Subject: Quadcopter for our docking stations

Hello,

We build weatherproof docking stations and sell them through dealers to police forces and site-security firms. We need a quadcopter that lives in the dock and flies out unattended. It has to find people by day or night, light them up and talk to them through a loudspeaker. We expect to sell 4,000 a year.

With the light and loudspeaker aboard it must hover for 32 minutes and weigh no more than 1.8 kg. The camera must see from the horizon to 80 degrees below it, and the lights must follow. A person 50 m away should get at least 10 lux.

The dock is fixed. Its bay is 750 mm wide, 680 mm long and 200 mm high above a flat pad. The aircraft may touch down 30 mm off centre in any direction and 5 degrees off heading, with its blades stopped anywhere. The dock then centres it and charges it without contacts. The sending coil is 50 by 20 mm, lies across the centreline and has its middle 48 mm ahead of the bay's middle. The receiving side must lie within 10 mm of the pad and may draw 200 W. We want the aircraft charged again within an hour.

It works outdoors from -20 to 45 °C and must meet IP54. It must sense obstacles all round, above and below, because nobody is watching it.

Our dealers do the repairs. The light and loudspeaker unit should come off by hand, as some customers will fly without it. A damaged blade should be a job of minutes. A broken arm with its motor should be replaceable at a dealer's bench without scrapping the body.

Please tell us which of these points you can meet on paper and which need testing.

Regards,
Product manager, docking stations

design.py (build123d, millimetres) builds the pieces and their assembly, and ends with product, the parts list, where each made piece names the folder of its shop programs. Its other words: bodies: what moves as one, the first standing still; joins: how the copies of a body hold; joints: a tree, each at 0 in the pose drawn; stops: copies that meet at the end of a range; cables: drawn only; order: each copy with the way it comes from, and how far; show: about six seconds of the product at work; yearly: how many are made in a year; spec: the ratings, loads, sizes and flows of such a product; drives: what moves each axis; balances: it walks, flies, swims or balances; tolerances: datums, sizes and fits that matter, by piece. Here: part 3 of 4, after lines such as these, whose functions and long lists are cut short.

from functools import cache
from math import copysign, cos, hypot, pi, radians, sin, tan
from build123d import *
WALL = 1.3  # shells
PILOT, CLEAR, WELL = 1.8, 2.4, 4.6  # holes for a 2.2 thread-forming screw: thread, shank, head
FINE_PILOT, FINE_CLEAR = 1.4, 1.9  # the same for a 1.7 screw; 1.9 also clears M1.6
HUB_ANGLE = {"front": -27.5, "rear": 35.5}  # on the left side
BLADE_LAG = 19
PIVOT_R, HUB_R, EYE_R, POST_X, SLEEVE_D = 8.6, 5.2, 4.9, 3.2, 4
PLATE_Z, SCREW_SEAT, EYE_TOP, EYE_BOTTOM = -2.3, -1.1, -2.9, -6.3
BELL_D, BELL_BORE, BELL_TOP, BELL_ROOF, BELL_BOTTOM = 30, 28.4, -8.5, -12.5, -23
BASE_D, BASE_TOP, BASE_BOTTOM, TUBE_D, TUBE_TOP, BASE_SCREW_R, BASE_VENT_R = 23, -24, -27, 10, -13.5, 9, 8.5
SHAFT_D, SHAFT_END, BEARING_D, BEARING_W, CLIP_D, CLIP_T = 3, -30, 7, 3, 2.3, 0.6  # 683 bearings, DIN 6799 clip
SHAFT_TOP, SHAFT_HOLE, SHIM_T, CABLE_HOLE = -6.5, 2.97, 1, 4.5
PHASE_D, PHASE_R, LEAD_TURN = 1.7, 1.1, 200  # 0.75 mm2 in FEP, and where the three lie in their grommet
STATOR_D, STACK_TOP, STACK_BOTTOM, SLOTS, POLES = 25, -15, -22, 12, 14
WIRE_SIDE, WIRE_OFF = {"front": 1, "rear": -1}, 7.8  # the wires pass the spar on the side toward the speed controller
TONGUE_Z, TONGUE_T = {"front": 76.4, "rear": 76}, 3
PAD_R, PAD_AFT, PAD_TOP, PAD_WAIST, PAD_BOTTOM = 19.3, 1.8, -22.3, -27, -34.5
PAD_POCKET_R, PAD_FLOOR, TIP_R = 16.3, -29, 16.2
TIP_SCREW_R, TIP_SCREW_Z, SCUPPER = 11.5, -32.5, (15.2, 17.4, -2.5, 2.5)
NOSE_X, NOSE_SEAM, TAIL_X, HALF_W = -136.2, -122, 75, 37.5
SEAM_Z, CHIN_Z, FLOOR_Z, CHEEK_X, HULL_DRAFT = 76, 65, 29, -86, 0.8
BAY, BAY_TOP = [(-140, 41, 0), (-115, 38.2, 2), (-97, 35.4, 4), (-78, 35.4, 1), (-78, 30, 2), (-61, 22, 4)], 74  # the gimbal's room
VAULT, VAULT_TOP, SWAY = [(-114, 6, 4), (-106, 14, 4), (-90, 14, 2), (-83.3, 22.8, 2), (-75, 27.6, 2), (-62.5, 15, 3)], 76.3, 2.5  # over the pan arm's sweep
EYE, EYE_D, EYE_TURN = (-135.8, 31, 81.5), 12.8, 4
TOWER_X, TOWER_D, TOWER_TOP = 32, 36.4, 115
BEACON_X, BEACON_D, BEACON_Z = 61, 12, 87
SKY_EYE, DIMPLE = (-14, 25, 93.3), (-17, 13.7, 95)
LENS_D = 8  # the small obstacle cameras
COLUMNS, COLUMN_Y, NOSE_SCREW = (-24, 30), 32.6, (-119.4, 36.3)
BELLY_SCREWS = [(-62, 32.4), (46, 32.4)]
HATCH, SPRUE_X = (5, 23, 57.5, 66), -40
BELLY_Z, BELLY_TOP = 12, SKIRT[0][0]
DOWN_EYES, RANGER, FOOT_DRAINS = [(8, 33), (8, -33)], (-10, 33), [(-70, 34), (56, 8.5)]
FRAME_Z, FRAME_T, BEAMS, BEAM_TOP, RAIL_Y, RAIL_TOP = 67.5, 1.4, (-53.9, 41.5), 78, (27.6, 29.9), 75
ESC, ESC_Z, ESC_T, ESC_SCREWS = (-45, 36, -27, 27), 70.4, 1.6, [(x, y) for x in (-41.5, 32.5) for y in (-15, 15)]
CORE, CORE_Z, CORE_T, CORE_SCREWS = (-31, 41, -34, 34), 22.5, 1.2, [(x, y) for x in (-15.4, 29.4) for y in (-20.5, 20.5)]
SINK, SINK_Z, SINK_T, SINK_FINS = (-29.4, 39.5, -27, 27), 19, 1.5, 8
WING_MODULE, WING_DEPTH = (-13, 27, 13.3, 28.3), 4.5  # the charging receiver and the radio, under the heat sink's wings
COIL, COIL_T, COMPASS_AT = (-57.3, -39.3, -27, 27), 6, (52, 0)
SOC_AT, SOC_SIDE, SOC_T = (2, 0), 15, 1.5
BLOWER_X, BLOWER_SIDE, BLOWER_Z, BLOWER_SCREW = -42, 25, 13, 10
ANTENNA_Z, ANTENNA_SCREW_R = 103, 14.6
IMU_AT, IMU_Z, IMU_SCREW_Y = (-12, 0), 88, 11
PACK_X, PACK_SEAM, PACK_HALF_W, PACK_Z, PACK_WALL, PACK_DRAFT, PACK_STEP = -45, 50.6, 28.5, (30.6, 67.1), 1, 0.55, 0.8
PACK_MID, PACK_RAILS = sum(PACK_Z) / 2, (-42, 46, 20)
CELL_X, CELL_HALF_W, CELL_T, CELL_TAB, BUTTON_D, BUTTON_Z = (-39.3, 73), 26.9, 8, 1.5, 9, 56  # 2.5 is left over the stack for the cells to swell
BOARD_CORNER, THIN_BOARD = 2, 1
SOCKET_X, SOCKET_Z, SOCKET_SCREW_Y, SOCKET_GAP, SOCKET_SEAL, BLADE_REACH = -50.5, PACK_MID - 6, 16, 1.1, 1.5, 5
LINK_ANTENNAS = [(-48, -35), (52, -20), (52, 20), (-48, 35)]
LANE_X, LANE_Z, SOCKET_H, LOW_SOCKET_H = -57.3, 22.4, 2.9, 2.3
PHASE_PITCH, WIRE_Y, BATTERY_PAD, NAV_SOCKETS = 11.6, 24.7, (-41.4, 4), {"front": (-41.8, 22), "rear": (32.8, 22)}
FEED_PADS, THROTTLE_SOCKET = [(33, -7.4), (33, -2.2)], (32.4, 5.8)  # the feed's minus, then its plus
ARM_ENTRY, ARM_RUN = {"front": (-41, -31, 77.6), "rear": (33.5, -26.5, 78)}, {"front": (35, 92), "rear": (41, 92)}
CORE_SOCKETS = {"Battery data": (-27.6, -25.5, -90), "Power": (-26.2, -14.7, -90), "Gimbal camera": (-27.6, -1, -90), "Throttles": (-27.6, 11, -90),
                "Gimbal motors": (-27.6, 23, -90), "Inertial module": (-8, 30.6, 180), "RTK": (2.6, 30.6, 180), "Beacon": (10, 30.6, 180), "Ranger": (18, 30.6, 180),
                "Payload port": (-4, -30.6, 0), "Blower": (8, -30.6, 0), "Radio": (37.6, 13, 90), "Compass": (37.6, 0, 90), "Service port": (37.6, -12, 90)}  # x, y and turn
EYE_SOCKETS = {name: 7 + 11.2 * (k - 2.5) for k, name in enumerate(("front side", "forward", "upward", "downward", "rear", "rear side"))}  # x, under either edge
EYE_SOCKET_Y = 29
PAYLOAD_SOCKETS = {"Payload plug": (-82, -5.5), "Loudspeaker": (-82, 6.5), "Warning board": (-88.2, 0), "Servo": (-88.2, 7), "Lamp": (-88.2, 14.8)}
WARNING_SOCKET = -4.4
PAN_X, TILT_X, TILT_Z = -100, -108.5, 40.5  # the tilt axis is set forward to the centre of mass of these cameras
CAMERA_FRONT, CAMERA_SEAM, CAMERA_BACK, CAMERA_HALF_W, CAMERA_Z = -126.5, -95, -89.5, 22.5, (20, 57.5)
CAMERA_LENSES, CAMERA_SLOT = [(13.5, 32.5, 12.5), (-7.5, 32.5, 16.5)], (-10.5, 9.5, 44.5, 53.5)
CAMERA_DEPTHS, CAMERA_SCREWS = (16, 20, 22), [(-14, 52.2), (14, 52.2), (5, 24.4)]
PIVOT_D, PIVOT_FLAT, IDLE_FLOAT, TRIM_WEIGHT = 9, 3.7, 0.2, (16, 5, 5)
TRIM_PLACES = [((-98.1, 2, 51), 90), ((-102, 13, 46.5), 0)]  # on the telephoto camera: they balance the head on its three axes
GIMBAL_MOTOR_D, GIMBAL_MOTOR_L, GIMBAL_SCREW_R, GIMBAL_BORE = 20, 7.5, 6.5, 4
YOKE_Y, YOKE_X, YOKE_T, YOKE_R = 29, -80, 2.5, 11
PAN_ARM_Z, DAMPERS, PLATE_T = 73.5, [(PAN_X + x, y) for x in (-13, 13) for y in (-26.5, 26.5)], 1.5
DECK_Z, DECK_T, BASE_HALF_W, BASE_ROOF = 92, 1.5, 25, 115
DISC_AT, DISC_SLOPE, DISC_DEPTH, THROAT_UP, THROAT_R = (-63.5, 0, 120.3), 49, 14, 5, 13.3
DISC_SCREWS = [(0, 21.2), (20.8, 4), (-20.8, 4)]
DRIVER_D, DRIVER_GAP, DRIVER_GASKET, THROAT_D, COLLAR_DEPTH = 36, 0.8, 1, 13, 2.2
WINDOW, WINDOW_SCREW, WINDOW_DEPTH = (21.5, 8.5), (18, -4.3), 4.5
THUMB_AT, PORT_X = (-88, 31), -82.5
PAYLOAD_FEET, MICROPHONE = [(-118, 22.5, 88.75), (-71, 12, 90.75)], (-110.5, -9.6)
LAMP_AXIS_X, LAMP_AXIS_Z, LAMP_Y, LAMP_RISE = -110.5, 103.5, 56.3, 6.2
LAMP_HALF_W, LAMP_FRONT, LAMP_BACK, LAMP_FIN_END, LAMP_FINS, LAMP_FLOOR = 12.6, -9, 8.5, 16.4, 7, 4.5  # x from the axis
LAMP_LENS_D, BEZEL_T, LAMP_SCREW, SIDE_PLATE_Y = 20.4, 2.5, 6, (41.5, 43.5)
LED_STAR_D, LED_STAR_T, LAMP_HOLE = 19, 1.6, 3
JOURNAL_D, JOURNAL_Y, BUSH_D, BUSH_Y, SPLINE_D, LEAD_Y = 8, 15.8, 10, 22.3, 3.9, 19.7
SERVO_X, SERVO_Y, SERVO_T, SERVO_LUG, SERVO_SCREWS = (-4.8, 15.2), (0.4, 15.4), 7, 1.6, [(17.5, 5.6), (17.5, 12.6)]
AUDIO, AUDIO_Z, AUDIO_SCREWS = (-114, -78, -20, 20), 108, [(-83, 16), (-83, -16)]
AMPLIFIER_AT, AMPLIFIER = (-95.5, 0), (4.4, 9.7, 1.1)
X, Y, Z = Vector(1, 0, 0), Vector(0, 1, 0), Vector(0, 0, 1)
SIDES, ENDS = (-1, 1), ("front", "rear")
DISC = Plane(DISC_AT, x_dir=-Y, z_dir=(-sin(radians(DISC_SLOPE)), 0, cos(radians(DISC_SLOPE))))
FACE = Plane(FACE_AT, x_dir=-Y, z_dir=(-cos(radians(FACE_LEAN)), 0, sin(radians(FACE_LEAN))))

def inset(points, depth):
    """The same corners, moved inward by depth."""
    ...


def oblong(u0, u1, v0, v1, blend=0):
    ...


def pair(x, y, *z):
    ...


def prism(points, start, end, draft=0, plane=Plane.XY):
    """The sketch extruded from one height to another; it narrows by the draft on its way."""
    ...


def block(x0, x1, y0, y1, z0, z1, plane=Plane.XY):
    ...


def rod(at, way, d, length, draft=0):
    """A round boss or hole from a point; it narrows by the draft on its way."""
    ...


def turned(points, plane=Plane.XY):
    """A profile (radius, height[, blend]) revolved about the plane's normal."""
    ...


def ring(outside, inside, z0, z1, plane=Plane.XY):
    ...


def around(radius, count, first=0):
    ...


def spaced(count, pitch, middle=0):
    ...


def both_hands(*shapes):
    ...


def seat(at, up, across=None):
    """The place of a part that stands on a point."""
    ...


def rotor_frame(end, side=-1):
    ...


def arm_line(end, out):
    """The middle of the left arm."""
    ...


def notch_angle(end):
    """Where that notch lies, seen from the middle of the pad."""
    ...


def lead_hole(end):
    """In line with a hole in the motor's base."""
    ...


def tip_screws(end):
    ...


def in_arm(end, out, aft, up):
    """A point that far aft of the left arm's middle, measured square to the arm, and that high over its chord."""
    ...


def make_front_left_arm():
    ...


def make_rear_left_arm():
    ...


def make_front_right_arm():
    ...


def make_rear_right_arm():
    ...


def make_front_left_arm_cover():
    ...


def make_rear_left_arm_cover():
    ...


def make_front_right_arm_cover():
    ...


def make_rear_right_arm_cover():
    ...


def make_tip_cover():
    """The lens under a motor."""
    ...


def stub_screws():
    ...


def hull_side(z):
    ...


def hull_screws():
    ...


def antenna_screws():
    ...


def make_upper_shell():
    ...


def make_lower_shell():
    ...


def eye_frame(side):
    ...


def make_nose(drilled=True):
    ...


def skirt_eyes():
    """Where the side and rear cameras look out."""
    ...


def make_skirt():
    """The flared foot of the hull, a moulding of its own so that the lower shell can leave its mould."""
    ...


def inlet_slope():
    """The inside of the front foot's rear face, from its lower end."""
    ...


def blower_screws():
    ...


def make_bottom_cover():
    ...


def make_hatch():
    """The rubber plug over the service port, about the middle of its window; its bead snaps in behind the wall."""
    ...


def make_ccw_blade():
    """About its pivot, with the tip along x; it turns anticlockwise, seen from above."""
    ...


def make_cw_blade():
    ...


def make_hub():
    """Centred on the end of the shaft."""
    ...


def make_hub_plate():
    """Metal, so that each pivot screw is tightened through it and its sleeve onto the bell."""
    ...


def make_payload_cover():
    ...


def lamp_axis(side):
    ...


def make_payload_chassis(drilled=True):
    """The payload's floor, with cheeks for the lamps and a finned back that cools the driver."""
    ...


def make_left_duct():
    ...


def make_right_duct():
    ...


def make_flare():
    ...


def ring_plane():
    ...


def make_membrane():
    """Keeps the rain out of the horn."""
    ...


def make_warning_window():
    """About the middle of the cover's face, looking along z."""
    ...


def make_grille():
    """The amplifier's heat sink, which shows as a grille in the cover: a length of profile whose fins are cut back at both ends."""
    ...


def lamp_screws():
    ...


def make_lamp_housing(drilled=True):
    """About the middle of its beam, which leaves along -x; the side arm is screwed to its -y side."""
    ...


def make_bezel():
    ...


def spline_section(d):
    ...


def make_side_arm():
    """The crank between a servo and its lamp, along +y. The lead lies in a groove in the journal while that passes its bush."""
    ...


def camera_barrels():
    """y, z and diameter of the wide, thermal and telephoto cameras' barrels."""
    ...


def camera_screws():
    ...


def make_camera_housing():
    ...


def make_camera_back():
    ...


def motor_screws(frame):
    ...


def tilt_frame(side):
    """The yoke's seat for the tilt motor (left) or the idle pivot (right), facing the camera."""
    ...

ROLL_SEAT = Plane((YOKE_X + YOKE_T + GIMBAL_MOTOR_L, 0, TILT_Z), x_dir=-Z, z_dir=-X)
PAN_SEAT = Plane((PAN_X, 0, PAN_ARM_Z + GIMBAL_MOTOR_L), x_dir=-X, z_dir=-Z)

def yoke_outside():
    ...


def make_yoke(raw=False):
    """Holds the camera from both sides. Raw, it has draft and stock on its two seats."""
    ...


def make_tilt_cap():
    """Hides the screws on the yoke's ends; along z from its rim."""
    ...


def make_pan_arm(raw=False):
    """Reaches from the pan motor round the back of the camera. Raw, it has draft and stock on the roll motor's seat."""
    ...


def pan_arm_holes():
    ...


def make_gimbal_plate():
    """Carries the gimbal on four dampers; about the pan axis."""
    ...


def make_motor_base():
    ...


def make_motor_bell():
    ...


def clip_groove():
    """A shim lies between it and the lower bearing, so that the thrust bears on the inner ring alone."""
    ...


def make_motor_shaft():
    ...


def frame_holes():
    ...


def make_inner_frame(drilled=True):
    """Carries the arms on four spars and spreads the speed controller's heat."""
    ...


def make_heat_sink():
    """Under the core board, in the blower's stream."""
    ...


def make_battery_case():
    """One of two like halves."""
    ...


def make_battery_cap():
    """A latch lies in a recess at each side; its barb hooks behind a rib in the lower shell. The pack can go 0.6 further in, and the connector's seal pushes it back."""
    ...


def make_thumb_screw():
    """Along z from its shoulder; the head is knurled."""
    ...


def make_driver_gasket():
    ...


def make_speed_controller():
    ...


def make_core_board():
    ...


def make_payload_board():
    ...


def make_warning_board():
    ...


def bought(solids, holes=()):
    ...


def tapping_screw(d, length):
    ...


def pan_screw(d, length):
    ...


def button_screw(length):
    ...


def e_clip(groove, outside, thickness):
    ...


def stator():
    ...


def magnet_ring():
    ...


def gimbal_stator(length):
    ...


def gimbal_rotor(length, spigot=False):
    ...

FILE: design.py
def gimbal_threads(start, end):
    return [{"male": False, "d": 1.6, "pitch": 0.35, "from": [x, y, start], "to": [x, y, end]} for x, y in around(GIMBAL_SCREW_R, 3)]


def damper():
    low, high = WALL, PAN_SEAT.origin.Z - BAY_TOP
    return turned([(0, -1.2), (1.4, -1.2), (2.3, 0), (1.5, 0), (1.5, low), (2.6, low), (4, (low + high) / 2, 2), (2.6, high), (1.5, high), (1.5, high + PLATE_T),
                   (2.3, high + PLATE_T), (1.4, high + PLATE_T + 1.2), (0, high + PLATE_T + 1.2)])


def camera_module(barrel_d, barrel_l, width, height, depth):
    """From the front of its lens, looking along z."""
    return bought([rod((0, 0, 0), -Z, barrel_d, barrel_l), block(-width / 2, width / 2, -height / 2, height / 2, -barrel_l - depth, -barrel_l)])


def forward_camera():
    return bought([turned([(0, 0.7), (EYE_D / 2 - 2.2, 0.6, 1.5), (EYE_D / 2 - 1.2, 0.2), (EYE_D / 2 - 1, 0.6), (EYE_D / 2, 0.5), (EYE_D / 2, 0), (EYE_D / 2 - 1.55, 0), (EYE_D / 2 - 1.55, -3.5), (0, -3.5)]),
                   block(-3.5, 3.5, -3.5, 3.5, -7, -3.5)])


def blower():
    r = BLOWER_SIDE / 2
    return bought([prism(oblong(-r, r, -r, r, 2), 0, 6)],
                  [rod((0, 0, 0), Z, 14, 5), block(0, r + 1, 2 - r, r - 2, 1, 5), *[rod((x - BLOWER_X, y, 0), Z, FINE_CLEAR, 6) for x, y in blower_screws()]])


def battery_plug():
    """Two blades each for plus and minus, and two for the pack's data."""
    face = PACK_X - SOCKET_GAP
    blades = [block(face, PACK_X + BLADE_REACH, y - 0.4, y + 0.4, PACK_MID - 2, PACK_MID + 2) for y in spaced(6, 3.4)]
    return bought([block(SOCKET_X - 3, face, -13, 13, SOCKET_Z, SOCKET_Z + 12), block(SOCKET_X - 3, SOCKET_X + 3, -19, 19, SOCKET_Z, SOCKET_Z + 1.5), *blades],
                  [rod((x, y, SOCKET_Z), Z, CLEAR, 2) for x, y in pair(SOCKET_X, SOCKET_SCREW_Y)])


def connector_seal():
    face = PACK_X - SOCKET_GAP
    return bought([block(face, face + SOCKET_SEAL, -13, 13, PACK_MID - 5.5, PACK_MID + 5.5)], [block(face, face + SOCKET_SEAL, -10, 10, PACK_MID - 2.8, PACK_MID + 2.8)])


def protection_board():
    return bought([block(PACK_X + PACK_WALL + 0.15, CELL_X[0], -25, 25, PACK_Z[0] + 3, PACK_Z[1] - 3), block(PACK_X, PACK_X + 2, -11.95, 11.95, PACK_MID - 3.97, PACK_MID + 3.97)],
                  [block(PACK_X - 1, PACK_X + BLADE_REACH + 0.6, y - 0.4, y + 0.4, PACK_MID - 2.4, PACK_MID + 2.4) for y in spaced(6, 3.4)])


def cell_barrier():
    """Between the cells and their board, with slits for the tabs."""
    slits = [block(CELL_X[0] - 1, CELL_X[0] + 2, 11.9, 22.1, z - 0.4, z + 0.4) for z in spaced(4, CELL_T, PACK_MID)]
    return bought([block(CELL_X[0], CELL_X[0] + CELL_TAB, -25, 25, PACK_Z[0] + 3, PACK_Z[1] - 3)], both_hands(*slits))

def service_port():
    """USB-C: the socket is 6.2 deep, and its nose stands in the hollow of the hatch."""
    x, z, face = (HATCH[0] + HATCH[1]) / 2, (HATCH[2] + HATCH[3]) / 2, -35.7
    mouth = seat((x, face, z), Y, X)
    return bought([block(HATCH[0] + 1, HATCH[1] - 1, face + 1.3, face + 6.8, HATCH[2] + 1, FRAME_Z), mouth * usb_shell(0.5, 0, 2)], [mouth * usb_shell(0.05, 0, 6.2)])


def charging_coil():
    """It lies in the blower's intake, and is set by the blower's two posts."""
    return bought([prism(oblong(*COIL, 5), WALL, WALL + COIL_T)], [rod((x, y, WALL), Z, 4.1, COIL_T) for x, y in blower_screws()])


def motor_grommet():
    """Each of its three bores grips one wire."""
    height = BASE_TOP - BASE_BOTTOM
    return bought([rod((0, 0, BASE_BOTTOM), Z, CABLE_HOLE + 0.2, height)], [rod((x, y, BASE_BOTTOM), Z, PHASE_D, height) for x, y in around(PHASE_R, 3)])


def pan_boot():
    """From the top of the vault to the pan motor's stator, on which it is stretched."""
    r, roof, neck = GIMBAL_MOTOR_D / 2, VAULT_TOP + WALL, PAN_SEAT.origin.Z - 1.9
    return turned([(r + 2.6, roof), (r + 4.2, roof), (r + 4.2, roof + 0.5), (r + 3, roof + 0.5), (r + 3, neck + 0.6, 1), (r - 0.5, neck + 0.6), (r - 0.5, neck + 0.2),
                   (r + 2.6, neck + 0.2, 0.8)])


def gimbal_bushes():
    """Where the looms pass through the pan arm and the yoke: the end of each hole, and its way."""
    (upright, way, *_), roll = pan_arm_holes()[-1], ROLL_SEAT.origin
    return [((PAN_X, 0, PAN_ARM_Z), -Z), (upright + way * 0.3, way), (roll, X), ((YOKE_X, 0, TILT_Z), X)]


def servo_case():
    lug = block(SERVO_X[1] - 1, SERVO_SCREWS[0][0] + 2.2, 3.4, SERVO_Y[1] - 0.4, -SERVO_LUG / 2, SERVO_LUG / 2)
    return bought([block(*SERVO_X, *SERVO_Y, -SERVO_T / 2, SERVO_T / 2), lug],
                  [rod((0, SERVO_Y[1], 0), -Y, 4.06, 5), *[rod((x, y, -2), Z, FINE_CLEAR, 4) for x, y in SERVO_SCREWS]])


def servo_output():
    return bought([rod((0, SERVO_Y[1] + 0.2, 0), -Y, 4, 5.1), prism(spline_section(SPLINE_D), SERVO_Y[1], JOURNAL_Y + 2.4, plane=Plane((0, 0, 0), x_dir=X, z_dir=Y))])


def usb_shell(play, z0, z1):
    """USB-C: the plug's shell is 8.25 x 2.4."""
    return prism(inset(oblong(-4.125, 4.125, -1.2, 1.2, 1), -play), z0, z1)


# ---------------------------------------------------------------- places
ROTORS = [(end, side) for end in ENDS for side in SIDES]
ROTOR_NAMES = [f"{end} {'left' if side < 0 else 'right'}" for end, side in ROTORS]
# Neighbours counter-rotate, in the sense in which the shafts' lean adds to their yaw: 132 N mm for each newton shifted between the diagonals, 12 the other way round.
ANTICLOCKWISE = [(end == "rear") == (side < 0) for end, side in ROTORS]
MOTORS = [Location(rotor_frame(*rotor)) for rotor in ROTORS]
HUBS = [motor * Rot(0, 0, -side * HUB_ANGLE[end]) for motor, (end, side) in zip(MOTORS, ROTORS)]
PIVOTS = [hub * Rot(0, 0, half) * Pos(PIVOT_R, 0, 0) * Rot(0, 0, side * BLADE_LAG) for hub, (_, side) in zip(HUBS, ROTORS) for half in (0, 180)]
BEARING_ZS = (BASE_BOTTOM, TUBE_TOP - BEARING_W)
LAMP_AXES = [Pos(LAMP_AXIS_X, 0, LAMP_AXIS_Z) * Rot(90 - 90 * side, 0, 0) for side in SIDES]
LAMPS = [Pos(LAMP_AXIS_X, side * LAMP_Y, LAMP_AXIS_Z + LAMP_RISE) * Rot(90 - 90 * side, 0, 0) for side in SIDES]
FORWARD, STANDING = Rot(0, -90, 0), (Align.CENTER, Align.CENTER, Align.MIN)
TILT_MOTOR_L = YOKE_Y - CAMERA_HALF_W - 0.1
ARM_SCREWS = [(at - way * TONGUE_T, -way) for at, way, d, *_ in frame_holes() if d > 2]


def yoke_end(side):
    """The drafted outside of the yoke at the tilt axis."""
    (x0, y0, _), (x1, y1, _) = yoke_outside()[:2]
    slope = (y1 - y0) / (x1 - x0)
    return Plane((TILT_X, side * (y0 + slope * (TILT_X - x0)), TILT_Z), x_dir=Vector(1, side * slope, 0), z_dir=Vector(-slope, side, 0))


def on_yoke(at, side):
    end = yoke_end(side)
    return at + Y * ((end.origin - at).dot(end.z_dir) / end.z_dir.Y + side * 0.02)


if __name__ == "__main__":
    base, bell, shaft, hub, hub_plate, tip_cover = make_motor_base(), make_motor_bell(), make_motor_shaft(), make_hub(), make_hub_plate(), make_tip_cover()
    ccw_blade, cw_blade = make_ccw_blade(), make_cw_blade()
    lamp_housing, bezel, side_arm, thumb_screw, tilt_cap = make_lamp_housing(), make_bezel(), make_side_arm(), make_thumb_screw(), make_tilt_cap()
    led_star = bought([rod((0, 0, 0), Z, LED_STAR_D, LED_STAR_T), block(-2.5, 2.5, -2.5, 2.5, LED_STAR_T, LED_STAR_T + 1.3)])
    lead_grommet, lamp_grommet, cable_bush = motor_grommet(), ring(LAMP_HOLE + 0.2, 1.6, 0, 2.5), ring(GIMBAL_BORE - 0.04, 3.5, 0, YOKE_T)
    cell_pad, case_half, trim_weight = block(18, 48, -18, 18, 0, 1.8), make_battery_case(), Box(*TRIM_WEIGHT)
    windings, magnets, shaft_clip, journal_clip = stator(), magnet_ring(), e_clip(CLIP_D, 6, CLIP_T), e_clip(6, 12, 0.7)
    outer_ring, inner_ring, shim = ring(BEARING_D, 4.4, 0, BEARING_W), ring(4.3, SHAFT_D, 0, BEARING_W), ring(4.2, SHAFT_D + 0.1, 0, SHIM_T)
    sleeve, wave_washer = ring(SLEEVE_D, 2.6, BELL_TOP, PLATE_Z), ring(8, 4.3, EYE_TOP, PLATE_Z)
    tip_lamp, spacer, insert = rod((0, 0, PAD_BOTTOM + 0.8), Z, 10, 1.6), ring(4.5, CLEAR, SINK_Z + SINK_T, CORE_Z), ring(4, 3, -4, 0)
    prop_screw, motor_screw, arm_screw, board_screw = button_screw(12), button_screw(5), button_screw(8), pan_screw(2, 4)
    long_screw, short_screw, fine_screw, blower_screw = tapping_screw(2.2, 9.5), tapping_screw(2.2, 6.5), tapping_screw(1.7, 6), tapping_screw(1.7, 10)
    small_screw, gimbal_screw, window_screw = pan_screw(1.6, 4), pan_screw(1.6, 5), pan_screw(1.6, 10)
    obstacle_camera, eye_camera, sky_camera = camera_module(LENS_D - 0.1, 2, 8, 6, 4), forward_camera(), camera_module(4.4, 4.6, 6, 6, 3)
    flat_stator, flat_rotor, tilt_stator, tilt_rotor = gimbal_stator(GIMBAL_MOTOR_L), gimbal_rotor(GIMBAL_MOTOR_L), gimbal_stator(TILT_MOTOR_L), gimbal_rotor(TILT_MOTOR_L, spigot=True)
    rubber_ball, servo, servo_shaft, bush = damper(), servo_case(), servo_output(), ring(BUSH_D + 0.08, JOURNAL_D, BUSH_Y, BUSH_Y + 3)
    cell = bought([prism(oblong(-CELL_HALF_W, CELL_HALF_W, 0, CELL_T, 2), CELL_X[0] + CELL_TAB, CELL_X[1], plane=Plane.YZ),
                   *both_hands(block(CELL_X[0], CELL_X[0] + CELL_TAB, 12, 22, CELL_T / 2 - 0.3, CELL_T / 2 + 0.3))])
    lens = turned([(0, -LAMP_FRONT + 1.2), (LAMP_LENS_D / 2, -LAMP_FRONT + 1.2), (LAMP_LENS_D / 2, -LAMP_FRONT), (LAMP_LENS_D / 2 - 1, -LAMP_FRONT), (8, 2.5, 4),
                   (3.5, -0.8), (0, -0.8)])
    wide, thermal, tele = (Pos(CAMERA_FRONT + 0.9, y, z) * FORWARD for y, z, _ in camera_barrels())
    wide_d, thermal_d, tele_d = (d - 0.1 for *_, d in camera_barrels())
    assembly = Compound(children=[
        Pos() * make_lower_shell(),  # Lower shell-1
        Pos() * make_upper_shell(),  # Upper shell-1
        Pos() * make_nose(),  # Nose-1
        Pos() * make_skirt(),  # Skirt-1
        Pos() * make_bottom_cover(),  # Bottom cover-1
        Pos() * make_inner_frame(),  # Inner frame-1
        seat(((HATCH[0] + HATCH[1]) / 2, -hull_side((HATCH[2] + HATCH[3]) / 2) - 0.02, (HATCH[2] + HATCH[3]) / 2), (0, -1, -tan(radians(HULL_DRAFT))), X) * make_hatch(),  # Hatch-1
        MOTORS[0] * make_front_left_arm(),  # Front left arm-1
        MOTORS[1] * make_front_right_arm(),  # Front right arm-1
        MOTORS[2] * make_rear_left_arm(),  # Rear left arm-1
        MOTORS[3] * make_rear_right_arm(),  # Rear right arm-1
        MOTORS[0] * make_front_left_arm_cover(),  # Front left arm cover-1
        MOTORS[1] * make_front_right_arm_cover(),  # Front right arm cover-1
        MOTORS[2] * make_rear_left_arm_cover(),  # Rear left arm cover-1
        MOTORS[3] * make_rear_right_arm_cover(),  # Rear right arm cover-1
        *[motor * Pos(PAD_AFT, 0, 0) * Rot(0, 0, -side * notch_angle(end)) * tip_cover for motor, (end, side) in zip(MOTORS, ROTORS)],  # Tip cover
        *[motor * Pos(PAD_AFT, 0, 0) * tip_lamp for motor in MOTORS],  # Navigation lamp
        *[motor * seat((x, -side * y, TIP_SCREW_Z - 1), -Z) * fine_screw for motor, (end, side) in zip(MOTORS, ROTORS) for x, y in tip_screws(end)],  # Tip screw
        *[motor * base for motor in MOTORS],  # Motor base
        *[motor * Pos(lead_hole(end)[0], -side * lead_hole(end)[1]) * Rot(0, 0, -side * LEAD_TURN) * lead_grommet for motor, (end, side) in zip(MOTORS, ROTORS)],  # Motor grommet
        *[motor * windings for motor in MOTORS],  # Motor stator
        *[motor * Pos(0, 0, z) * outer_ring for motor in MOTORS for z in BEARING_ZS],  # Bearing outer ring
        *[motor * Pos(0, 0, z) * inner_ring for motor in MOTORS for z in BEARING_ZS],  # Bearing inner ring
        *[place * bell for place in HUBS],  # Motor bell
        *[place * magnets for place in HUBS],  # Motor rotor magnets
        *[place * shaft for place in HUBS],  # Motor shaft
        *[place * Pos(0, 0, z) * shim for place in HUBS for z in (TUBE_TOP, BASE_BOTTOM - SHIM_T)],  # Shaft spacer
        *[motor * Pos(0, 0, clip_groove()[1] + 0.03) * shaft_clip for motor in MOTORS],  # Shaft clip
        *[motor * seat((x, y, PAD_FLOOR), -Z) * motor_screw for motor in MOTORS for x, y in around(BASE_SCREW_R, 4)],  # Motor screw
        *[place * hub for place in HUBS],  # Propeller hub
        *[place * hub_plate for place in HUBS],  # Hub plate
        *[pivot * sleeve for pivot in PIVOTS],  # Pivot sleeve
        *[pivot * wave_washer for pivot in PIVOTS],  # Wave washer
        *[pivot * ccw_blade for k, pivot in enumerate(PIVOTS) if ANTICLOCKWISE[k // 2]],  # Propeller blade CCW
        *[pivot * cw_blade for k, pivot in enumerate(PIVOTS) if not ANTICLOCKWISE[k // 2]],  # Propeller blade CW
        *[pivot * Pos(0, 0, SCREW_SEAT) * prop_screw for pivot in PIVOTS],  # Pivot screw
        *[seat(at, up) * arm_screw for at, up in ARM_SCREWS],  # Arm screw
        *[seat((x, y, FRAME_Z - 2), -Z) * long_screw for x, y in hull_screws()],  # Shell screw
        *[seat(at - Z * 1.5, -Z) * long_screw for at in stub_screws()],  # Stub screw
        *[seat((x, y, BAY_TOP - 1.56), -Z) * long_screw for x, y in pair(*NOSE_SCREW)],  # Nose screw
        *[seat((x, y, FLOOR_Z - 1.6), -Z) * short_screw for at in BELLY_SCREWS for x, y in pair(*at)],  # Belly screw
        Pos() * block(-36, 27, -22.5, 22.5, ESC_Z - 2, ESC_Z),  # Controller thermal pad-1
        Pos(0, 0, ESC_Z) * make_speed_controller(),  # Speed controller-1
        *[Pos(x, y, ESC_Z + ESC_T) * board_screw for x, y in ESC_SCREWS],  # Controller screw
        Pos() * battery_plug(),  # Battery connector-1
        *[Pos(x, y, SOCKET_Z + 1.5) * short_screw for x, y in pair(SOCKET_X, SOCKET_SCREW_Y)],  # Connector screw
        Pos() * service_port(),  # Service port-1
        Pos() * connector_seal(),  # Connector seal-1
        *[Pos(0, 0, PACK_MID) * Rot(turn, 0, 0) * Pos(0, 0, -PACK_MID) * case_half for turn in (0, 180)],  # Battery case
        Pos() * make_battery_cap(),  # Battery cap-1
        Pos() * protection_board(),  # Battery protection board-1
        Pos() * cell_barrier(),  # Cell cushion-1
        *[seat((0, 0, PACK_MID + way * 2 * CELL_T), Z * way, X) * cell_pad for way in SIDES],  # Cell pad
        Pos() * block(CELL_X[1], CELL_X[1] + 2.5, -18, 18, PACK_Z[0] + 4, BUTTON_Z - 6),  # Cell end pad-1
        *[Pos(0, 0, z - CELL_T / 2) * cell for z in spaced(4, CELL_T, PACK_MID)],  # Battery cell
        Pos(76.4, 0, BUTTON_Z) * rod((0, 0, 0), -X, BUTTON_D - 0.1, 2.8),  # Power button-1
        Pos(TOWER_X, 0, ANTENNA_Z) * bought([rod((0, 0, 0), -Z, 34, 1.2), rod((0, 0, 0), Z, 24, 8), block(-8, 8, -8, 8, -4, -1.2)],
                                            [rod((x, y, 0), -Z, FINE_CLEAR, 2) for x, y in around(ANTENNA_SCREW_R, 3)]),  # RTK antenna-1
        *[seat((x, y, ANTENNA_Z - 1.2), -Z) * fine_screw for x, y in antenna_screws()],  # Antenna screw
        Pos(*IMU_AT, IMU_Z) * bought([block(-8, 8, -8, 8, -4, 3), block(-2.5, 2.5, -13.5, 13.5, -1.2, 0)], [rod((0, y, 0), -Z, FINE_CLEAR, 2) for y in (-IMU_SCREW_Y, IMU_SCREW_Y)]),  # Inertial module-1
        *[seat((x, y, IMU_Z - 1.2), -Z) * fine_screw for x, y in pair(IMU_AT[0], IMU_SCREW_Y)],  # Inertial screw
        Pos(BEACON_X, 0, BEACON_Z - 1) * turned([(0, 0), (BEACON_D / 2 - 0.05, 0), (BEACON_D / 2 - 0.2, 2, 1), (0, 2)]),  # Beacon-1
        *[Pos(x, y, z - 0.8) * sky_camera for x, y, z in pair(*SKY_EYE)],  # Upward camera
        *[Location(eye_frame(side)) * eye_camera for side in SIDES],  # Forward camera
        *[Location(eye) * obstacle_camera for eye in skirt_eyes()],  # Obstacle camera
        *[seat((x, y, BELLY_Z), -Z, X) * obstacle_camera for x, y in DOWN_EYES],  # Downward camera
        seat((*RANGER, BELLY_Z), -Z, X) * obstacle_camera,  # Infrared ranger-1
        Pos(PORT_X, 0, 0) * bought([prism(oblong(-5.9, 5.9, -2.9, 2.9, 2.45), 80, 87.4)], [usb_shell(0.05, 81.2, 88)]),  # Payload port-1
        *[Pos(x, y, DECK_Z) * insert for x, y in pair(*THUMB_AT)],  # Payload insert
        Pos() * make_heat_sink(),  # Heat sink-1
        Pos(*SOC_AT, CORE_Z - SOC_T) * block(-SOC_SIDE / 2, SOC_SIDE / 2, -SOC_SIDE / 2, SOC_SIDE / 2, -0.7, 0),  # Processor thermal pad-1
        Pos(*SOC_AT, CORE_Z) * block(-SOC_SIDE / 2, SOC_SIDE / 2, -SOC_SIDE / 2, SOC_SIDE / 2, -SOC_T, 0),  # Vision processor-1
        Pos(0, 0, CORE_Z) * make_core_board(),  # Core board-1
        *[Pos(x, y, 0) * spacer for x, y in CORE_SCREWS],  # Board spacer
        *[seat((x, y, SINK_Z), -Z) * long_screw for x, y in CORE_SCREWS],  # Core screw
        Pos(BLOWER_X, 0, BLOWER_Z) * blower(),  # Blower-1
        Location(inlet_slope()) * block(2.4, 12.2, -20, 20, 0, 0.3),  # Inlet mesh-1
        *[Pos(x, y, BLOWER_Z + 6) * blower_screw for x, y in blower_screws()],  # Blower screw
        Pos() * charging_coil(),  # Charging coil-1
        *[Pos(x, y, WALL) * Rot(0, 0, 90 * (x > 0)) * Box(16, 5, 0.6, align=STANDING) for x, y in LINK_ANTENNAS],  # Link antenna
        Pos(0, -sum(WING_MODULE[2:])) * block(*WING_MODULE, SINK_Z - WING_DEPTH, SINK_Z),  # Charging receiver-1
        Pos() * block(*WING_MODULE, SINK_Z - WING_DEPTH, SINK_Z),  # Radio module-1
        Pos(*COMPASS_AT, WALL) * Box(10, 10, 3, align=STANDING),  # Compass-1
        *[Pos(x, y, BAY_TOP) * rubber_ball for x, y in DAMPERS],  # Gimbal damper
        Pos(PAN_X, 0, 0) * pan_boot(),  # Pan boot-1
        Pos(PAN_SEAT.origin) * make_gimbal_plate(),  # Gimbal plate-1
        Location(PAN_SEAT) * flat_stator,  # Pan motor stator-1
        Location(PAN_SEAT) * flat_rotor,  # Pan motor rotor-1
        Pos() * make_pan_arm(),  # Pan arm-1
        Location(ROLL_SEAT) * flat_stator,  # Roll motor stator-1
        Location(ROLL_SEAT) * flat_rotor,  # Roll motor rotor-1
        Pos() * make_yoke(),  # Yoke-1
        *[seat(at, way) * cable_bush for at, way in gimbal_bushes()],  # Cable bush
        Location(tilt_frame(-1)) * tilt_stator,  # Tilt motor stator-1
        Location(tilt_frame(-1)) * tilt_rotor,  # Tilt motor rotor-1
        Location(tilt_frame(1)) * tilt_stator,  # Idle bearing housing-1
        Location(tilt_frame(1)) * tilt_rotor,  # Idle bearing hub-1
        *[Location(yoke_end(side)) * tilt_cap for side in SIDES],  # Tilt cap
        *[Pos(at + Z * PLATE_T) * small_screw for at in motor_screws(PAN_SEAT)],  # Plate screw
        *[seat(at - Z * (GIMBAL_MOTOR_L + YOKE_T - 1.3), -Z) * small_screw for at in motor_screws(PAN_SEAT)],  # Pan screw
        *[seat(at + X * (YOKE_T + 0.1), X) * gimbal_screw for at in motor_screws(ROLL_SEAT)],  # Roll screw
        *[seat(at - X * (GIMBAL_MOTOR_L + YOKE_T), -X) * gimbal_screw for at in motor_screws(ROLL_SEAT)],  # Yoke screw
        *[seat(on_yoke(at, side), Y * side) * gimbal_screw for side in SIDES for at in motor_screws(tilt_frame(side))],  # Tilt screw
        Pos() * make_camera_housing(),  # Camera housing-1
        Pos() * make_camera_back(),  # Camera back-1
        *[seat((x + 1.5, y, z), X) * fine_screw for x, y, z in camera_screws()],  # Camera screw
        wide * camera_module(wide_d, 3, 12, 12, CAMERA_DEPTHS[0]),  # Wide camera-1
        thermal * camera_module(thermal_d, 3, 18, 20, CAMERA_DEPTHS[1]),  # Thermal camera-1
        tele * camera_module(tele_d, 3, 10, 22, CAMERA_DEPTHS[2]),  # Telephoto camera-1
        Pos() * block(CAMERA_BACK - WALL - 2, CAMERA_BACK - WALL, -12, 12, 28, 48),  # Camera inertial board-1
        *[Pos(at) * Rot(0, 0, turn) * trim_weight for at, turn in TRIM_PLACES],  # Trim weight
        Pos(0, *CAMERA_LENSES[0][:2]) * rod((CAMERA_FRONT, 0, 0), X, CAMERA_LENSES[0][2], 0.8),  # Wide window-1
        Pos(0, *CAMERA_LENSES[1][:2]) * rod((CAMERA_FRONT, 0, 0), X, CAMERA_LENSES[1][2], 0.8),  # Thermal window-1
        Pos() * prism(oblong(*CAMERA_SLOT, 2), CAMERA_FRONT, CAMERA_FRONT + 0.8, plane=Plane.YZ),  # Telephoto window-1
        Pos() * make_payload_chassis(),  # Payload chassis-1
        Pos() * make_payload_cover(),  # Payload cover-1
        *[seat(DISC.from_local_coords((u, v, -DISC_DEPTH - DECK_T)), -DISC.z_dir) * fine_screw for u, v in DISC_SCREWS],  # Cover screw
        Location(DISC) * turned([(0, -DISC_DEPTH), (DRIVER_D / 2, -DISC_DEPTH), (DRIVER_D / 2, -6), (13, -COLLAR_DEPTH - DRIVER_GAP), (THROAT_D / 2, -COLLAR_DEPTH - DRIVER_GAP), (4, -7), (0, -6)]),  # Compression driver-1
        Location(DISC.offset(-COLLAR_DEPTH - DRIVER_GAP)) * make_driver_gasket(),  # Driver gasket-1
        Pos() * make_left_duct(),  # Left duct-1
        Pos() * make_right_duct(),  # Right duct-1
        Location(ring_plane()) * make_membrane(),  # Acoustic membrane-1
        Pos() * make_flare(),  # Horn flare-1
        Pos() * make_grille(),  # Grille heat sink-1
        Pos(*MICROPHONE, BASE_ROOF - WALL) * rod((0, 0, 0), -Z, 5, 0.3),  # Microphone vent-1
        Location(FACE) * make_warning_window(),  # Warning window-1
        Location(FACE.offset(-WINDOW_DEPTH - THIN_BOARD)) * make_warning_board(),  # Warning board-1
        *[Location(FACE) * Pos(side * WINDOW_SCREW[0], WINDOW_SCREW[1], 1.1) * window_screw for side in SIDES],  # Window screw
        Pos(0, 0, AUDIO_Z) * make_payload_board(),  # Payload board-1
        Pos(*AMPLIFIER_AT, AUDIO_Z + THIN_BOARD) * Box(*AMPLIFIER, align=STANDING),  # Amplifier-1
        Pos(*AMPLIFIER_AT, AUDIO_Z + THIN_BOARD + AMPLIFIER[2]) * Box(*AMPLIFIER[:2], 2.5, align=STANDING),  # Amplifier thermal pad-1
        Pos(LAMP_AXIS_X, 0, AUDIO_Z) * block(4.5, 14.5, -13, 13, -1.5, 0),  # Board cushion-1
        *[Pos(x, y, AUDIO_Z + THIN_BOARD) * small_screw for x, y in AUDIO_SCREWS],  # Payload board screw
        Pos(PORT_X, 0, 0) * bought([prism(oblong(-5.6, 5.6, -2.6, 2.6, 2.25), 87.5, DECK_Z + 4), block(-6.5, 6.5, -3.5, 3.5, DECK_Z + DECK_T, DECK_Z + 4), usb_shell(0, 81.4, 88)]),  # Payload plug-1
        *[Pos(x, y, DECK_Z + DECK_T) * thumb_screw for x, y in pair(*THUMB_AT)],  # Thumb screw
        *[axis * servo for axis in LAMP_AXES],  # Servo case
        *[axis * servo_shaft for axis in LAMP_AXES],  # Servo output
        *[Pos(LAMP_AXIS_X + x, side * y, LAMP_AXIS_Z + SERVO_LUG / 2) * gimbal_screw for side in SIDES for x, y in SERVO_SCREWS],  # Servo screw
        *[axis * Rot(-90, 0, 0) * bush for axis in LAMP_AXES],  # Pivot bush
        *[Location(lamp_axis(side)) * side_arm for side in SIDES],  # Side arm
        *[seat((LAMP_AXIS_X, side * (BUSH_Y - 0.85), LAMP_AXIS_Z), Y * side, -Z) * journal_clip for side in SIDES],  # Journal clip
        *[lamp * lamp_housing for lamp in LAMPS],  # Lamp housing
        *[lamp * Pos(LAMP_FLOOR, 0, 0) * FORWARD * led_star for lamp in LAMPS],  # Lamp LED
        *[lamp * seat((0, SIDE_PLATE_Y[1] - LAMP_Y, 0), Y) * lamp_grommet for lamp in LAMPS],  # Lamp grommet
        *[lamp * FORWARD * lens for lamp in LAMPS],  # Lamp lens
        *[lamp * bezel for lamp in LAMPS],  # Lamp bezel
        *[lamp * seat((x, SIDE_PLATE_Y[0] + 0.08 - LAMP_Y, z), -Y) * small_screw for lamp in LAMPS for x, z in lamp_screws()],  # Lamp screw
    ])


# ---------------------------------------------------------------- wiring
def cable(d, finish, *corners):
    """Straight runs between corners, rounded to 3.3 diameters. A body's name among them holds for the corners after it."""
    body, places = "airframe", []
    for corner in corners:
        body, places = (corner, places) if isinstance(corner, str) else (body, [*places, (body, Vector(corner))])
    legs = [b - a for (_, a), (_, b) in zip(places, places[1:])]
    reach = [0, *[3.3 * d * tan(radians(a.get_angle(b)) / 2) for a, b in zip(legs, legs[1:])], 0]
    through = []
    for k, leg in enumerate(legs):
        way, share = leg.normalized(), min(1, leg.length / (reach[k] + reach[k + 1] + 0.01))
        start, end = places[k][1] + way * reach[k] * share, places[k + 1][1] - way * reach[k + 1] * share
        through += [[places[k][0], xyz(start), xyz(way)], [places[k + 1][0], xyz(end), xyz(way)]][:1 + ((end - start).length > 0.3 or k == len(legs) - 1)]
    return {"d": d, "finish": finish, "through": through}


def twin(d, apart, *corners):
    """A lead and its return, side by side."""
    return [cable(d, finish, *[c if isinstance(c, str) else Vector(c) + apart * way / 2 for c in corners]) for way, finish in zip(SIDES, ("black rubber", "red plastic"))]


def xyz(*points):
    return [round(v, 3) for v in Vector(*points)]


def on_side(side, corners):
    """Corners drawn for the left side."""
    return [Vector(x, -side * y, z) for x, y, z in corners]


def through_arm(end, along, up=0):
    """From the hull, past the spar, to the room under the left motor; that far to the side of the bundle's middle."""
    frame, side = rotor_frame(end), WIRE_SIDE[end]
    inboard = frame.to_local_coords(arm_line(end, 160))
    inboard = Vector(inboard.X, inboard.Y).normalized()
    return [Vector(ARM_ENTRY[end]) + Vector(side, -0.6).normalized() * along + Z * up,
            *[in_arm(end, out, side * (WIRE_OFF + along), 1.1 + up) for out in ARM_RUN[end]], in_arm(end, 135, side * along, 0), in_arm(end, 152, side * along, -0.5),
            frame.from_local_coords(inboard * 18 + inboard.cross(Z) * (side * along) + Z * (PAD_FLOOR - 2.9))]


def phase_wire(end, side, k):
    x = (ESC[0] + ESC[1]) / 2 - WIRE_SIDE[end] * (2.5 - k) * PHASE_PITCH
    top, (u, v), (du, dv) = ESC_Z + ESC_T, lead_hole(end), around(PHASE_R, 3, LEAD_TURN)[k]
    rise = [(u + du, v + dv, z) for z in (PAD_FLOOR - 3.8, STACK_BOTTOM - 1.2)]
    return cable(PHASE_D, "black rubber", *on_side(side, [(x, -WIRE_Y, top), (x, -WIRE_Y, top + 5.7 + 1.8 * k), *through_arm(end, 1.75 * (k - 1)),
                                                          *map(rotor_frame(end).from_local_coords, rise)]))


def lamp_wire(end, side):
    x, y = NAV_SOCKETS[end]
    lamp = rotor_frame(end).from_local_coords(Vector(PAD_AFT, 0, PAD_BOTTOM + 2) + X.rotate(Axis.Z, notch_angle(end) - 25) * 5)
    return cable(0.8, "red plastic", *on_side(side, [(x, -y, ESC_Z + ESC_T + SOCKET_H), (x, -y, ESC_Z + ESC_T + SOCKET_H + 4.4), *through_arm(end, -0.9, 1.2), lamp]))


def to_core(socket, along=0, out=3.5):
    """The last two corners of a cable that ends in a socket on top of the core board."""
    x, y, turn = CORE_SOCKETS[socket]
    way = Vector(sin(radians(turn)), -cos(radians(turn)))
    mouth = Vector(x, y, CORE_Z + CORE_T + SOCKET_H / 2) + way * (4.2 if socket == "Power" else 2.6) + way.cross(Z) * along
    return [mouth + way * out, mouth]


def to_eye_socket(name, side, out=2):
    """The same for a camera's flat cable, underneath."""
    mouth = Vector(EYE_SOCKETS[name], side * (EYE_SOCKET_Y + 4.4), CORE_Z - 1)
    return [mouth + Y * side * out, mouth]


def down_lane(y, top):
    """Behind the gimbal's bay and through the opening in the floor."""
    return [(LANE_X, y, top), (LANE_X, y, LANE_Z), (BLOWER_X - 3, y, LANE_Z)]

def over_core(y, socket, along=0):
    """From the lane, over the front sockets and round to one in a side of the core board."""
    out, mouth = to_core(socket, along)
    high = FLOOR_Z - 1.1
    return [(CORE[0] - 5, y, high), (CORE[0] + 5, copysign(CORE[3] - 0.5, y), high), (out.X - 11, copysign(CORE[3] - 0.5, y), high), (out.X - 6.5, out.Y + copysign(1, y), high - 1),
            out + Y * copysign(1, y), mouth]


def into_gimbal(lane, y):
    """From the slot, over the gimbal's plate and down through the pan motor."""
    top, under = PAN_SEAT.origin.Z + PLATE_T + 2.1, PAN_ARM_Z - YOKE_T - 0.7
    side = copysign(1, lane)
    return [*reversed(down_lane(lane, top - 1)), (PORT_X - 5, side * 4.4 + y, top), (PAN_X + 4, side * 1.2 + y, top), (PAN_X - 1, y, top), "pan", (PAN_X - 1, y, under),
            (YOKE_X, y, under)]


def through_roll(y):
    back = ROLL_SEAT.origin.X + YOKE_T + 1.3
    return [(back, y, 61.2), (back, y, TILT_Z - 1), "roll", (YOKE_X - 0.8, y, TILT_Z - 1)]


def inside_yoke(side):
    return [(YOKE_X - 0.8, side * 19.6, TILT_Z - 1), (YOKE_X - 9.3, side * (YOKE_Y - 1.8), TILT_Z)]


def payload_socket(name, side=1):
    """The middle of its row of pins, which count toward +y."""
    x, y = PAYLOAD_SOCKETS[name]
    return Vector(x - 1.3, side * y, AUDIO_Z - SOCKET_H)


def searchlight_lead(side):
    """Cathode, thermistor and anode; they are soldered to the LED's board once they are through the side arm."""
    x, z, (x0, y0, _) = LAMP_AXIS_X, LAMP_AXIS_Z, payload_socket("Lamp")
    fixed = [(x0, y0, z - 7), (x0 - 5, LEAD_Y - 1, z - 7), (x, LEAD_Y - 0.4, z - 8)]
    moving = [(x, LEAD_Y - 0.4, z + 0.5), (x, BASE_HALF_W + 3.5, z + 0.5), (x, SIDE_PLATE_Y[0] - 1.5, z + LAMP_RISE), (x, LAMP_Y - 8.2, z + LAMP_RISE)]
    wires = [(-1, 0.6, "black rubber", Vector(-0.33, -0.18, 0)), (0, 0.4, "white plastic", Vector(0, 0, -0.45)), (1, 0.6, "red plastic", Vector(0.33, 0.18, 0))]
    return [cable(d, finish, payload_socket("Lamp", side) + Y * 1.5 * way, *[at + aside for at in on_side(-side, fixed)], "left lamp" if side < 0 else "right lamp",
                  *[at + aside for at in on_side(-side, moving)], (x + LAMP_FLOOR - LED_STAR_T, side * (LAMP_Y - 7.5), z + LAMP_RISE + way))
            for way, d, finish, aside in wires]


def skirt_flex(eye, name, side):
    back = eye.origin - eye.z_dir * 6
    if name == "rear":
        return cable(0.4, FLEX, back, back - X * 4, (56, side * 38, CORE_Z - 2.5), (EYE_SOCKETS[name] + 4, side * 38.5, CORE_Z - 2.5), *to_eye_socket(name, side, 3))
    out, mouth = to_eye_socket(name, side)
    return cable(0.4, FLEX, back, (back.X, out.Y, back.Z), out, mouth)


def to_radio(k, *way):
    """From a link antenna to one of the four sockets in the radio's face."""
    x, y, z = WING_MODULE[0] + 3 + 10.5 * k, WING_MODULE[2] + 5, SINK_Z - WING_DEPTH - 0.4
    return cable(0.8, "black rubber", *way, (x, y + 4, z), (x, y, z))


FLEX = "#b87820 plastic"
# Rails. Battery, 4 cells, 14.8 V, 60 A, behind its protection board, which the power button or the charger's voltage wakes; the coil and its receiver charge it at 10 A.
#   The board reports charge, cell voltages and temperature to the flight controller over SMBus.
#   Speed controller: the battery's voltage for four bridges of 15 A, with a shunt in each leg; 10 V, 2 A for their gates and the navigation lamps; 3.3 V; a 10 A fuse to the core board.
#   Core board: 9 V, 2 A for the gimbal's motors; 5 V, 2 A for its cameras, the radio, the blower, the beacon and the RTK receiver; 3.3 V, 2 A each for the vision processor,
#   for the obstacle cameras, and for the flight controller and its sensors; the battery's voltage to the payload port, through an electronic fuse (4 A lasting, 6 A peak) that is off without a payload.
#   Payload board: the battery's voltage for the amplifier, the lamp drivers (1.33 A each) and the warning LEDs; 6 V, 2 A for the servos; 3.3 V.
#   Its controller dims the lamps while the loudspeaker is at full power, and when their thermistors pass 90 C, as they do without the rotors' wash.
# Rotor motors: a bridge each, three wires through the arm, no sensor. Gimbal motors: a driver each on the core board, micro-coaxial looms through the hollow shafts;
# their encoders share the camera's plug. These looms are threaded with bare contacts, which are then clipped into their housings.
# Cameras, ranger, radio, compass, inertial module, RTK receiver, beacon and blower: a lead each to a socket of its own on the core board. The link antennas plug into the radio.
# Servos, lamps, loudspeaker and warning board: a lead each to the payload board, plugged in before that is screwed down.
# Stopping: the flight controller drops the throttles, and the protection board cuts the battery. No axis has a brake.
cables = [phase_wire(end, side, k) for end, side in ROTORS for k in range(3)] + [lamp_wire(*rotor) for rotor in ROTORS]
for side, colour in zip(SIDES, ("black rubber", "red plastic")):
    crest, receiver = ESC_Z + ESC_T + 3.9, (WING_MODULE[0], -15.7 + 1.15 * side, SINK_Z - WING_DEPTH / 2)
    cables += [cable(3.6, colour, (SOCKET_X, side * 11, SOCKET_Z + 12), (SOCKET_X, side * 11, crest), (BATTERY_PAD[0] + 0.4, side * BATTERY_PAD[1], crest)),
               cable(2.2, colour, receiver, (SINK[0] - 3, *receiver[1:]), (BLOWER_X + 2, receiver[1], 24),
                     *[(SOCKET_X, -8.5 + 1.5 * side, z) for z in (25.5, SOCKET_Z)]),
               cable(1.6, "copper", (COIL[1] - 5, -24.6 + 0.9 * side, WALL + COIL_T), (COIL[1] - 5, -24.6 + 0.9 * side, receiver[2]), (WING_MODULE[0], -24.6 + 0.9 * side, receiver[2])),
               cable(0.6, FLEX, eye_frame(side).offset(-7).origin, eye_frame(side).offset(-9).origin, (NOSE_SEAM - 2, side * 19.5, 80), (-72, side * 18, 80),
                     *down_lane(side * 11.6, 82), (CORE[0] - 6, side * 30, CORE_Z - 2), (CORE[0], side * 36, CORE_Z - 2.5), (EYE_SOCKETS["forward"] - 4, side * 36, CORE_Z - 2.5),
                     *to_eye_socket("forward", side, 2.6)),
               cable(0.6, FLEX, (SKY_EYE[0] - 3, side * SKY_EYE[1], SKY_EYE[2] - 7), (SKY_EYE[0] - 8, side * SKY_EYE[1], SKY_EYE[2] - 7), (-44, side * 14, 85),
                     *down_lane(side * 12.4, 84.5), (CORE[0] - 7, side * 30.5, CORE_Z - 2), (CORE[0] - 0.5, side * 36.8, CORE_Z - 2.5),
                     (EYE_SOCKETS["upward"] - 4, side * 36.8, CORE_Z - 2.5), *to_eye_socket("upward", side, 3.4)),
               cable(0.4, FLEX, (DOWN_EYES[0][0], side * 35, BELLY_Z + 6), (DOWN_EYES[0][0], side * 35, CORE_Z - 2.5), *to_eye_socket("downward", side, 3)),
               *[skirt_flex(skirt_eyes()[k], name, side) for k, name in ((1 + side, "front side"), (2 + side, "rear side"), (4 + (side > 0), "rear"))],
               *twin(0.8, -Y, (LAMP_AXIS_X + SERVO_X[1], side * 9.1, LAMP_AXIS_Z - 2.2), (payload_socket("Servo").X, side * 9.1, LAMP_AXIS_Z - 2.2),
                     payload_socket("Servo", side) + Y / 2),
               *searchlight_lead(side)]
radio_z, antenna_z = SINK_Z - WING_DEPTH / 2, WALL + 0.6
cables += [to_radio(0, (-48, -35, antenna_z), (-44, -31, 10), (-37, -20, 10), (-37, 24, 10), (-33, 26, 14.1), (-16, 26, 14.1)),
           to_radio(1, (-48, 35, antenna_z), (-40, 33, 8), (-33, 28, 14.1), (-4, 27.5, 14.1)),
           to_radio(2, (52, 20, antenna_z), (44, 24, 8), (34, 27.5, 14.1), (16, 27.5, 14.1)),
           to_radio(3, (52, -20, antenna_z), (45, -14, 8), (45, 16, 8), (34, 25.5, 14.1), (26, 25.5, 14.1))]
cables += [cable(0.4, FLEX, "camera", (CAMERA_FRONT + 3.9 + depth, y, z - 2), (CAMERA_BACK - WALL - 2, y * 0.75, z - (z - TILT_Z) / 4))
           for (y, z, _), depth in zip(camera_barrels(), CAMERA_DEPTHS)]
cables += [
    *[cable(PHASE_D, colour, (x, y, ESC_Z + ESC_T), (x, y, top), *down_lane(lane, top), (CORE[0] - 7, CORE_SOCKETS["Power"][1] + pins, LANE_Z + 2), to_core("Power", pins)[1])
      for (x, y), top, lane, pins, colour in zip(FEED_PADS, (81, 83), (-2.4, -4.2), (2, -2), ("black rubber", "red plastic"))],
    cable(1, "black rubber", (*THROTTLE_SOCKET, ESC_Z + ESC_T + SOCKET_H), (*THROTTLE_SOCKET, 81.5), *down_lane(3, 81.5), *to_core("Throttles", 0, 4)),
    cable(0.8, "black rubber", (SOCKET_X, -3, SOCKET_Z), (SOCKET_X, -3, 26.8), (BLOWER_X, -12, 27.8), *to_core("Battery data", 0, 5)),
    *twin(1.2, Vector(0, 1.25, 0), (PORT_X + 5.9, -1.5, 82), (PORT_X + 11, -1.5, 82), *down_lane(-9.6, 81), *over_core(-20, "Payload port")),
    cable(1, "black rubber", (IMU_AT[0] - 8, 5, IMU_Z - 2), *down_lane(8.2, IMU_Z - 2), *over_core(16, "Inertial module")),
    cable(1, "black rubber", (TOWER_X, 6, ANTENNA_Z - 4), (TOWER_X, 6, 88), (TOWER_X - 14, 9.3, 83), *down_lane(9.3, 83), *over_core(17.5, "RTK")),
    cable(1, "red plastic", (BEACON_X, 0, BEACON_Z - 1), (BEACON_X, 0, 82), (TOWER_X, 10.4, 83), *down_lane(10.4, 83), *over_core(19, "Beacon")),
    cable(0.6, FLEX, (RANGER[0], 35, BELLY_Z + 6), (RANGER[0], 39.5, CORE_Z - 2), (CORE_SOCKETS["Ranger"][0] - 4, 39.5, CORE_Z), *to_core("Ranger", 0, 5)),
    *twin(0.6, Vector(-0.5, 0, -0.5), (BLOWER_X + 6, -BLOWER_SIDE / 2, BLOWER_Z + 5), (BLOWER_X + 6, -38, BLOWER_Z + 6.5), (-10, -38, BLOWER_Z + 6.5),
          (CORE_SOCKETS["Blower"][0] - 4, -38, CORE_Z + 1), *to_core("Blower", 0, 5)),
    cable(1, "black rubber", (14, -33, HATCH[2] + 1), (14, -33, FLOOR_Z - 2.4), (30, -28, FLOOR_Z - 2.4), (45.5, -22, FLOOR_Z - 3), *to_core("Service port", 0, 5.3)),
    cable(1, "black rubber", (WING_MODULE[1], 25, radio_z), (45.5, 25, radio_z), (45.5, 19, CORE_Z + 2), *to_core("Radio", 0, 5.3)),
    cable(0.8, "black rubber", (*COMPASS_AT, WALL + 3), (*COMPASS_AT, to_core("Compass")[0].Z), to_core("Compass")[1]),
    cable(0.5, FLEX, (74, 4.4, BUTTON_Z), (73.8, 27.3, PACK_MID + CELL_T), (70, 26.8, PACK_MID + CELL_T), (CELL_X[0] + CELL_TAB, 26.8, PACK_MID + CELL_T),
          (CELL_X[0] - 2, 25, PACK_MID + CELL_T)),
    cable(0.8, "black rubber", *to_core("Gimbal motors", 4)[::-1], *down_lane(7, 80.3)[::-1], (PAN_X + 14, 9, 80.3), (PAN_X + 8.6, 5, 80.3)),
    cable(0.8, "black rubber", *to_core("Gimbal motors")[::-1], *into_gimbal(6, 0.85), (ROLL_SEAT.origin.X - 2, 1.8, 66), (ROLL_SEAT.origin.X - 2, 1.8, TILT_Z + 9.8)),
    cable(0.8, "black rubber", *to_core("Gimbal motors", -4)[::-1], *into_gimbal(5, 0), *through_roll(0), *inside_yoke(-1),
          (TILT_X + GIMBAL_MOTOR_D / 2, 1.6 - YOKE_Y, TILT_Z)),
    *twin(0.45, Vector(0.25, 0.25, 0.3), *to_core("Gimbal camera")[::-1], *into_gimbal(-6, -0.85), *through_roll(-0.85), *inside_yoke(1),
          (TILT_X + YOKE_R + 1, YOKE_Y + 0.55, TILT_Z), (TILT_X - 1.2, YOKE_Y + 0.55, TILT_Z),
          "camera", (TILT_X - 1.2, 16, TILT_Z), (CAMERA_BACK - WALL - 2, 8, TILT_Z)),
    *twin(1.2, Y * -3, (PORT_X, -1.5, DECK_Z + 4), payload_socket("Payload plug") - Y),
    *twin(1, Y * -2, payload_socket("Loudspeaker"), payload_socket("Loudspeaker") - Z * 8, DISC.from_local_coords((-5.3, -22, -10)),
          DISC.from_local_coords((-5.3, -17.2, -10))),
    *twin(0.8, -Y, FACE.from_local_coords((0, WARNING_SOCKET, -WINDOW_DEPTH - THIN_BOARD - SOCKET_H)), (-110, 0, 97.5), (payload_socket("Warning board").X, 0, 98),
          payload_socket("Warning board") - Y / 2 + Z * (SOCKET_H - LOW_SOCKET_H)),
]


# ---------------------------------------------------------------- product
def copies(name, count, first=1):
    return [f"{name}-{k}" for k in range(first, first + count)]


def made(name, material, finish):
    return {name: {"folder": name.lower().replace(" ", "_"), "material": material, "finish": finish}}


def unit(name, finish, material, grams, **more):
    return {"bought": name, "finish": finish, "material": material, "grams": grams, **more}


def put(names, way, travel=30):
    return {"put": [names] if isinstance(names, str) else names, "from": tuple(way), "travel": travel}


def group(name, steps, way, travel):
    return [{"group": name, "steps": [{"put": steps[0]}, *steps[1:]]}, put("@" + name, way, travel)]


GREY, DARK, BLACK, GUNMETAL, GLASS = "#9a9a9e plastic", "#5c5c5e plastic", "#2c2c2e plastic", "#86868a paint", "#1c1c20 plastic"
ARMS = [f"{name.capitalize()} arm-1" for name in ROTOR_NAMES]
ARM_COVERS = [f"{name.capitalize()} arm cover-1" for name in ROTOR_NAMES]
BLADES = [f"Propeller blade {'CCW' if ANTICLOCKWISE[k // 2] else 'CW'}-{sum(ANTICLOCKWISE[j // 2] == ANTICLOCKWISE[k // 2] for j in range(k + 1))}" for k in range(8)]
BLADE_FOLD = (-111, 100)  # from the hub's line, against and with the turning
MOTOR = "frameless outrunner motor set 2507, 12 slots 14 poles, 520 KV, 14.8 V 15 A, sensorless"
GIMBAL_MOTOR = "gimbal motor 20 mm, brushless direct drive, 9 V 1.3 A, hollow shaft, two bearings, magnetic encoder, end stops"
SERVO = "micro servo 20 x 7 x 15, 6 V, 0.15 N m, metal gears 250:1, potentiometer"

pieces = {}
for name in ("Lower shell", "Upper shell", "Nose", "Skirt", "Bottom cover", "Camera housing", "Camera back", "Tilt cap"):
    pieces |= made(name, "PC-ABS", GREY)
for name in ("Payload cover", "Left duct", "Right duct"):
    pieces |= made(name, "PC-ABS", "#8a8a8e plastic")
for name in ("Battery case", "Battery cap"):
    pieces |= made(name, "PC-ABS V0", "#8a8a8e plastic")
for names, material, finish in (([arm_name[:-2] for arm_name in ARMS + ARM_COVERS], "PA6-GF30", GREY),
                                (["Propeller blade CCW", "Propeller blade CW", "Side arm"], "PA6-GF30", DARK),
                                (["Propeller hub", "Gimbal plate"], "PA6-GF30", "#3e3e40 plastic"), (["Hub plate"], "aluminium A380", "#3e3e40 paint"),
                                (["Motor base", "Motor bell"], "aluminium 6061-T6", "#343436 anodised"),
                                (["Payload chassis", "Lamp housing", "Yoke", "Pan arm"], "aluminium A380", GUNMETAL), (["Inner frame"], "aluminium A380", "aluminium"),
                                (["Heat sink", "Grille heat sink"], "aluminium 6063-T6", "#343436 anodised"), (["Motor shaft"], "hardened shaft steel", "steel"),
                                (["Thumb screw"], "stainless steel 303", "blackened steel"), (["Tip cover"], "PC", "#b4b4b8 plastic"),
                                (["Lamp bezel"], "PC", "#8a8a8e plastic"), (["Horn flare"], "PC", "#a9a9ab plastic"),  # flare, tip covers and warning window are translucent
                                (["Warning window"], "PC", "#38383c plastic"), (["Hatch"], "TPE", "#8e8e92 plastic"), (["Driver gasket"], "silicone", "black rubber"),
                                (["Acoustic membrane"], "fabric", DARK),
                                (["Speed controller", "Core board", "Payload board", "Warning board"], "FR4", "#1d5c34 plastic")):
    for name in names:
        pieces |= made(name, material, finish)
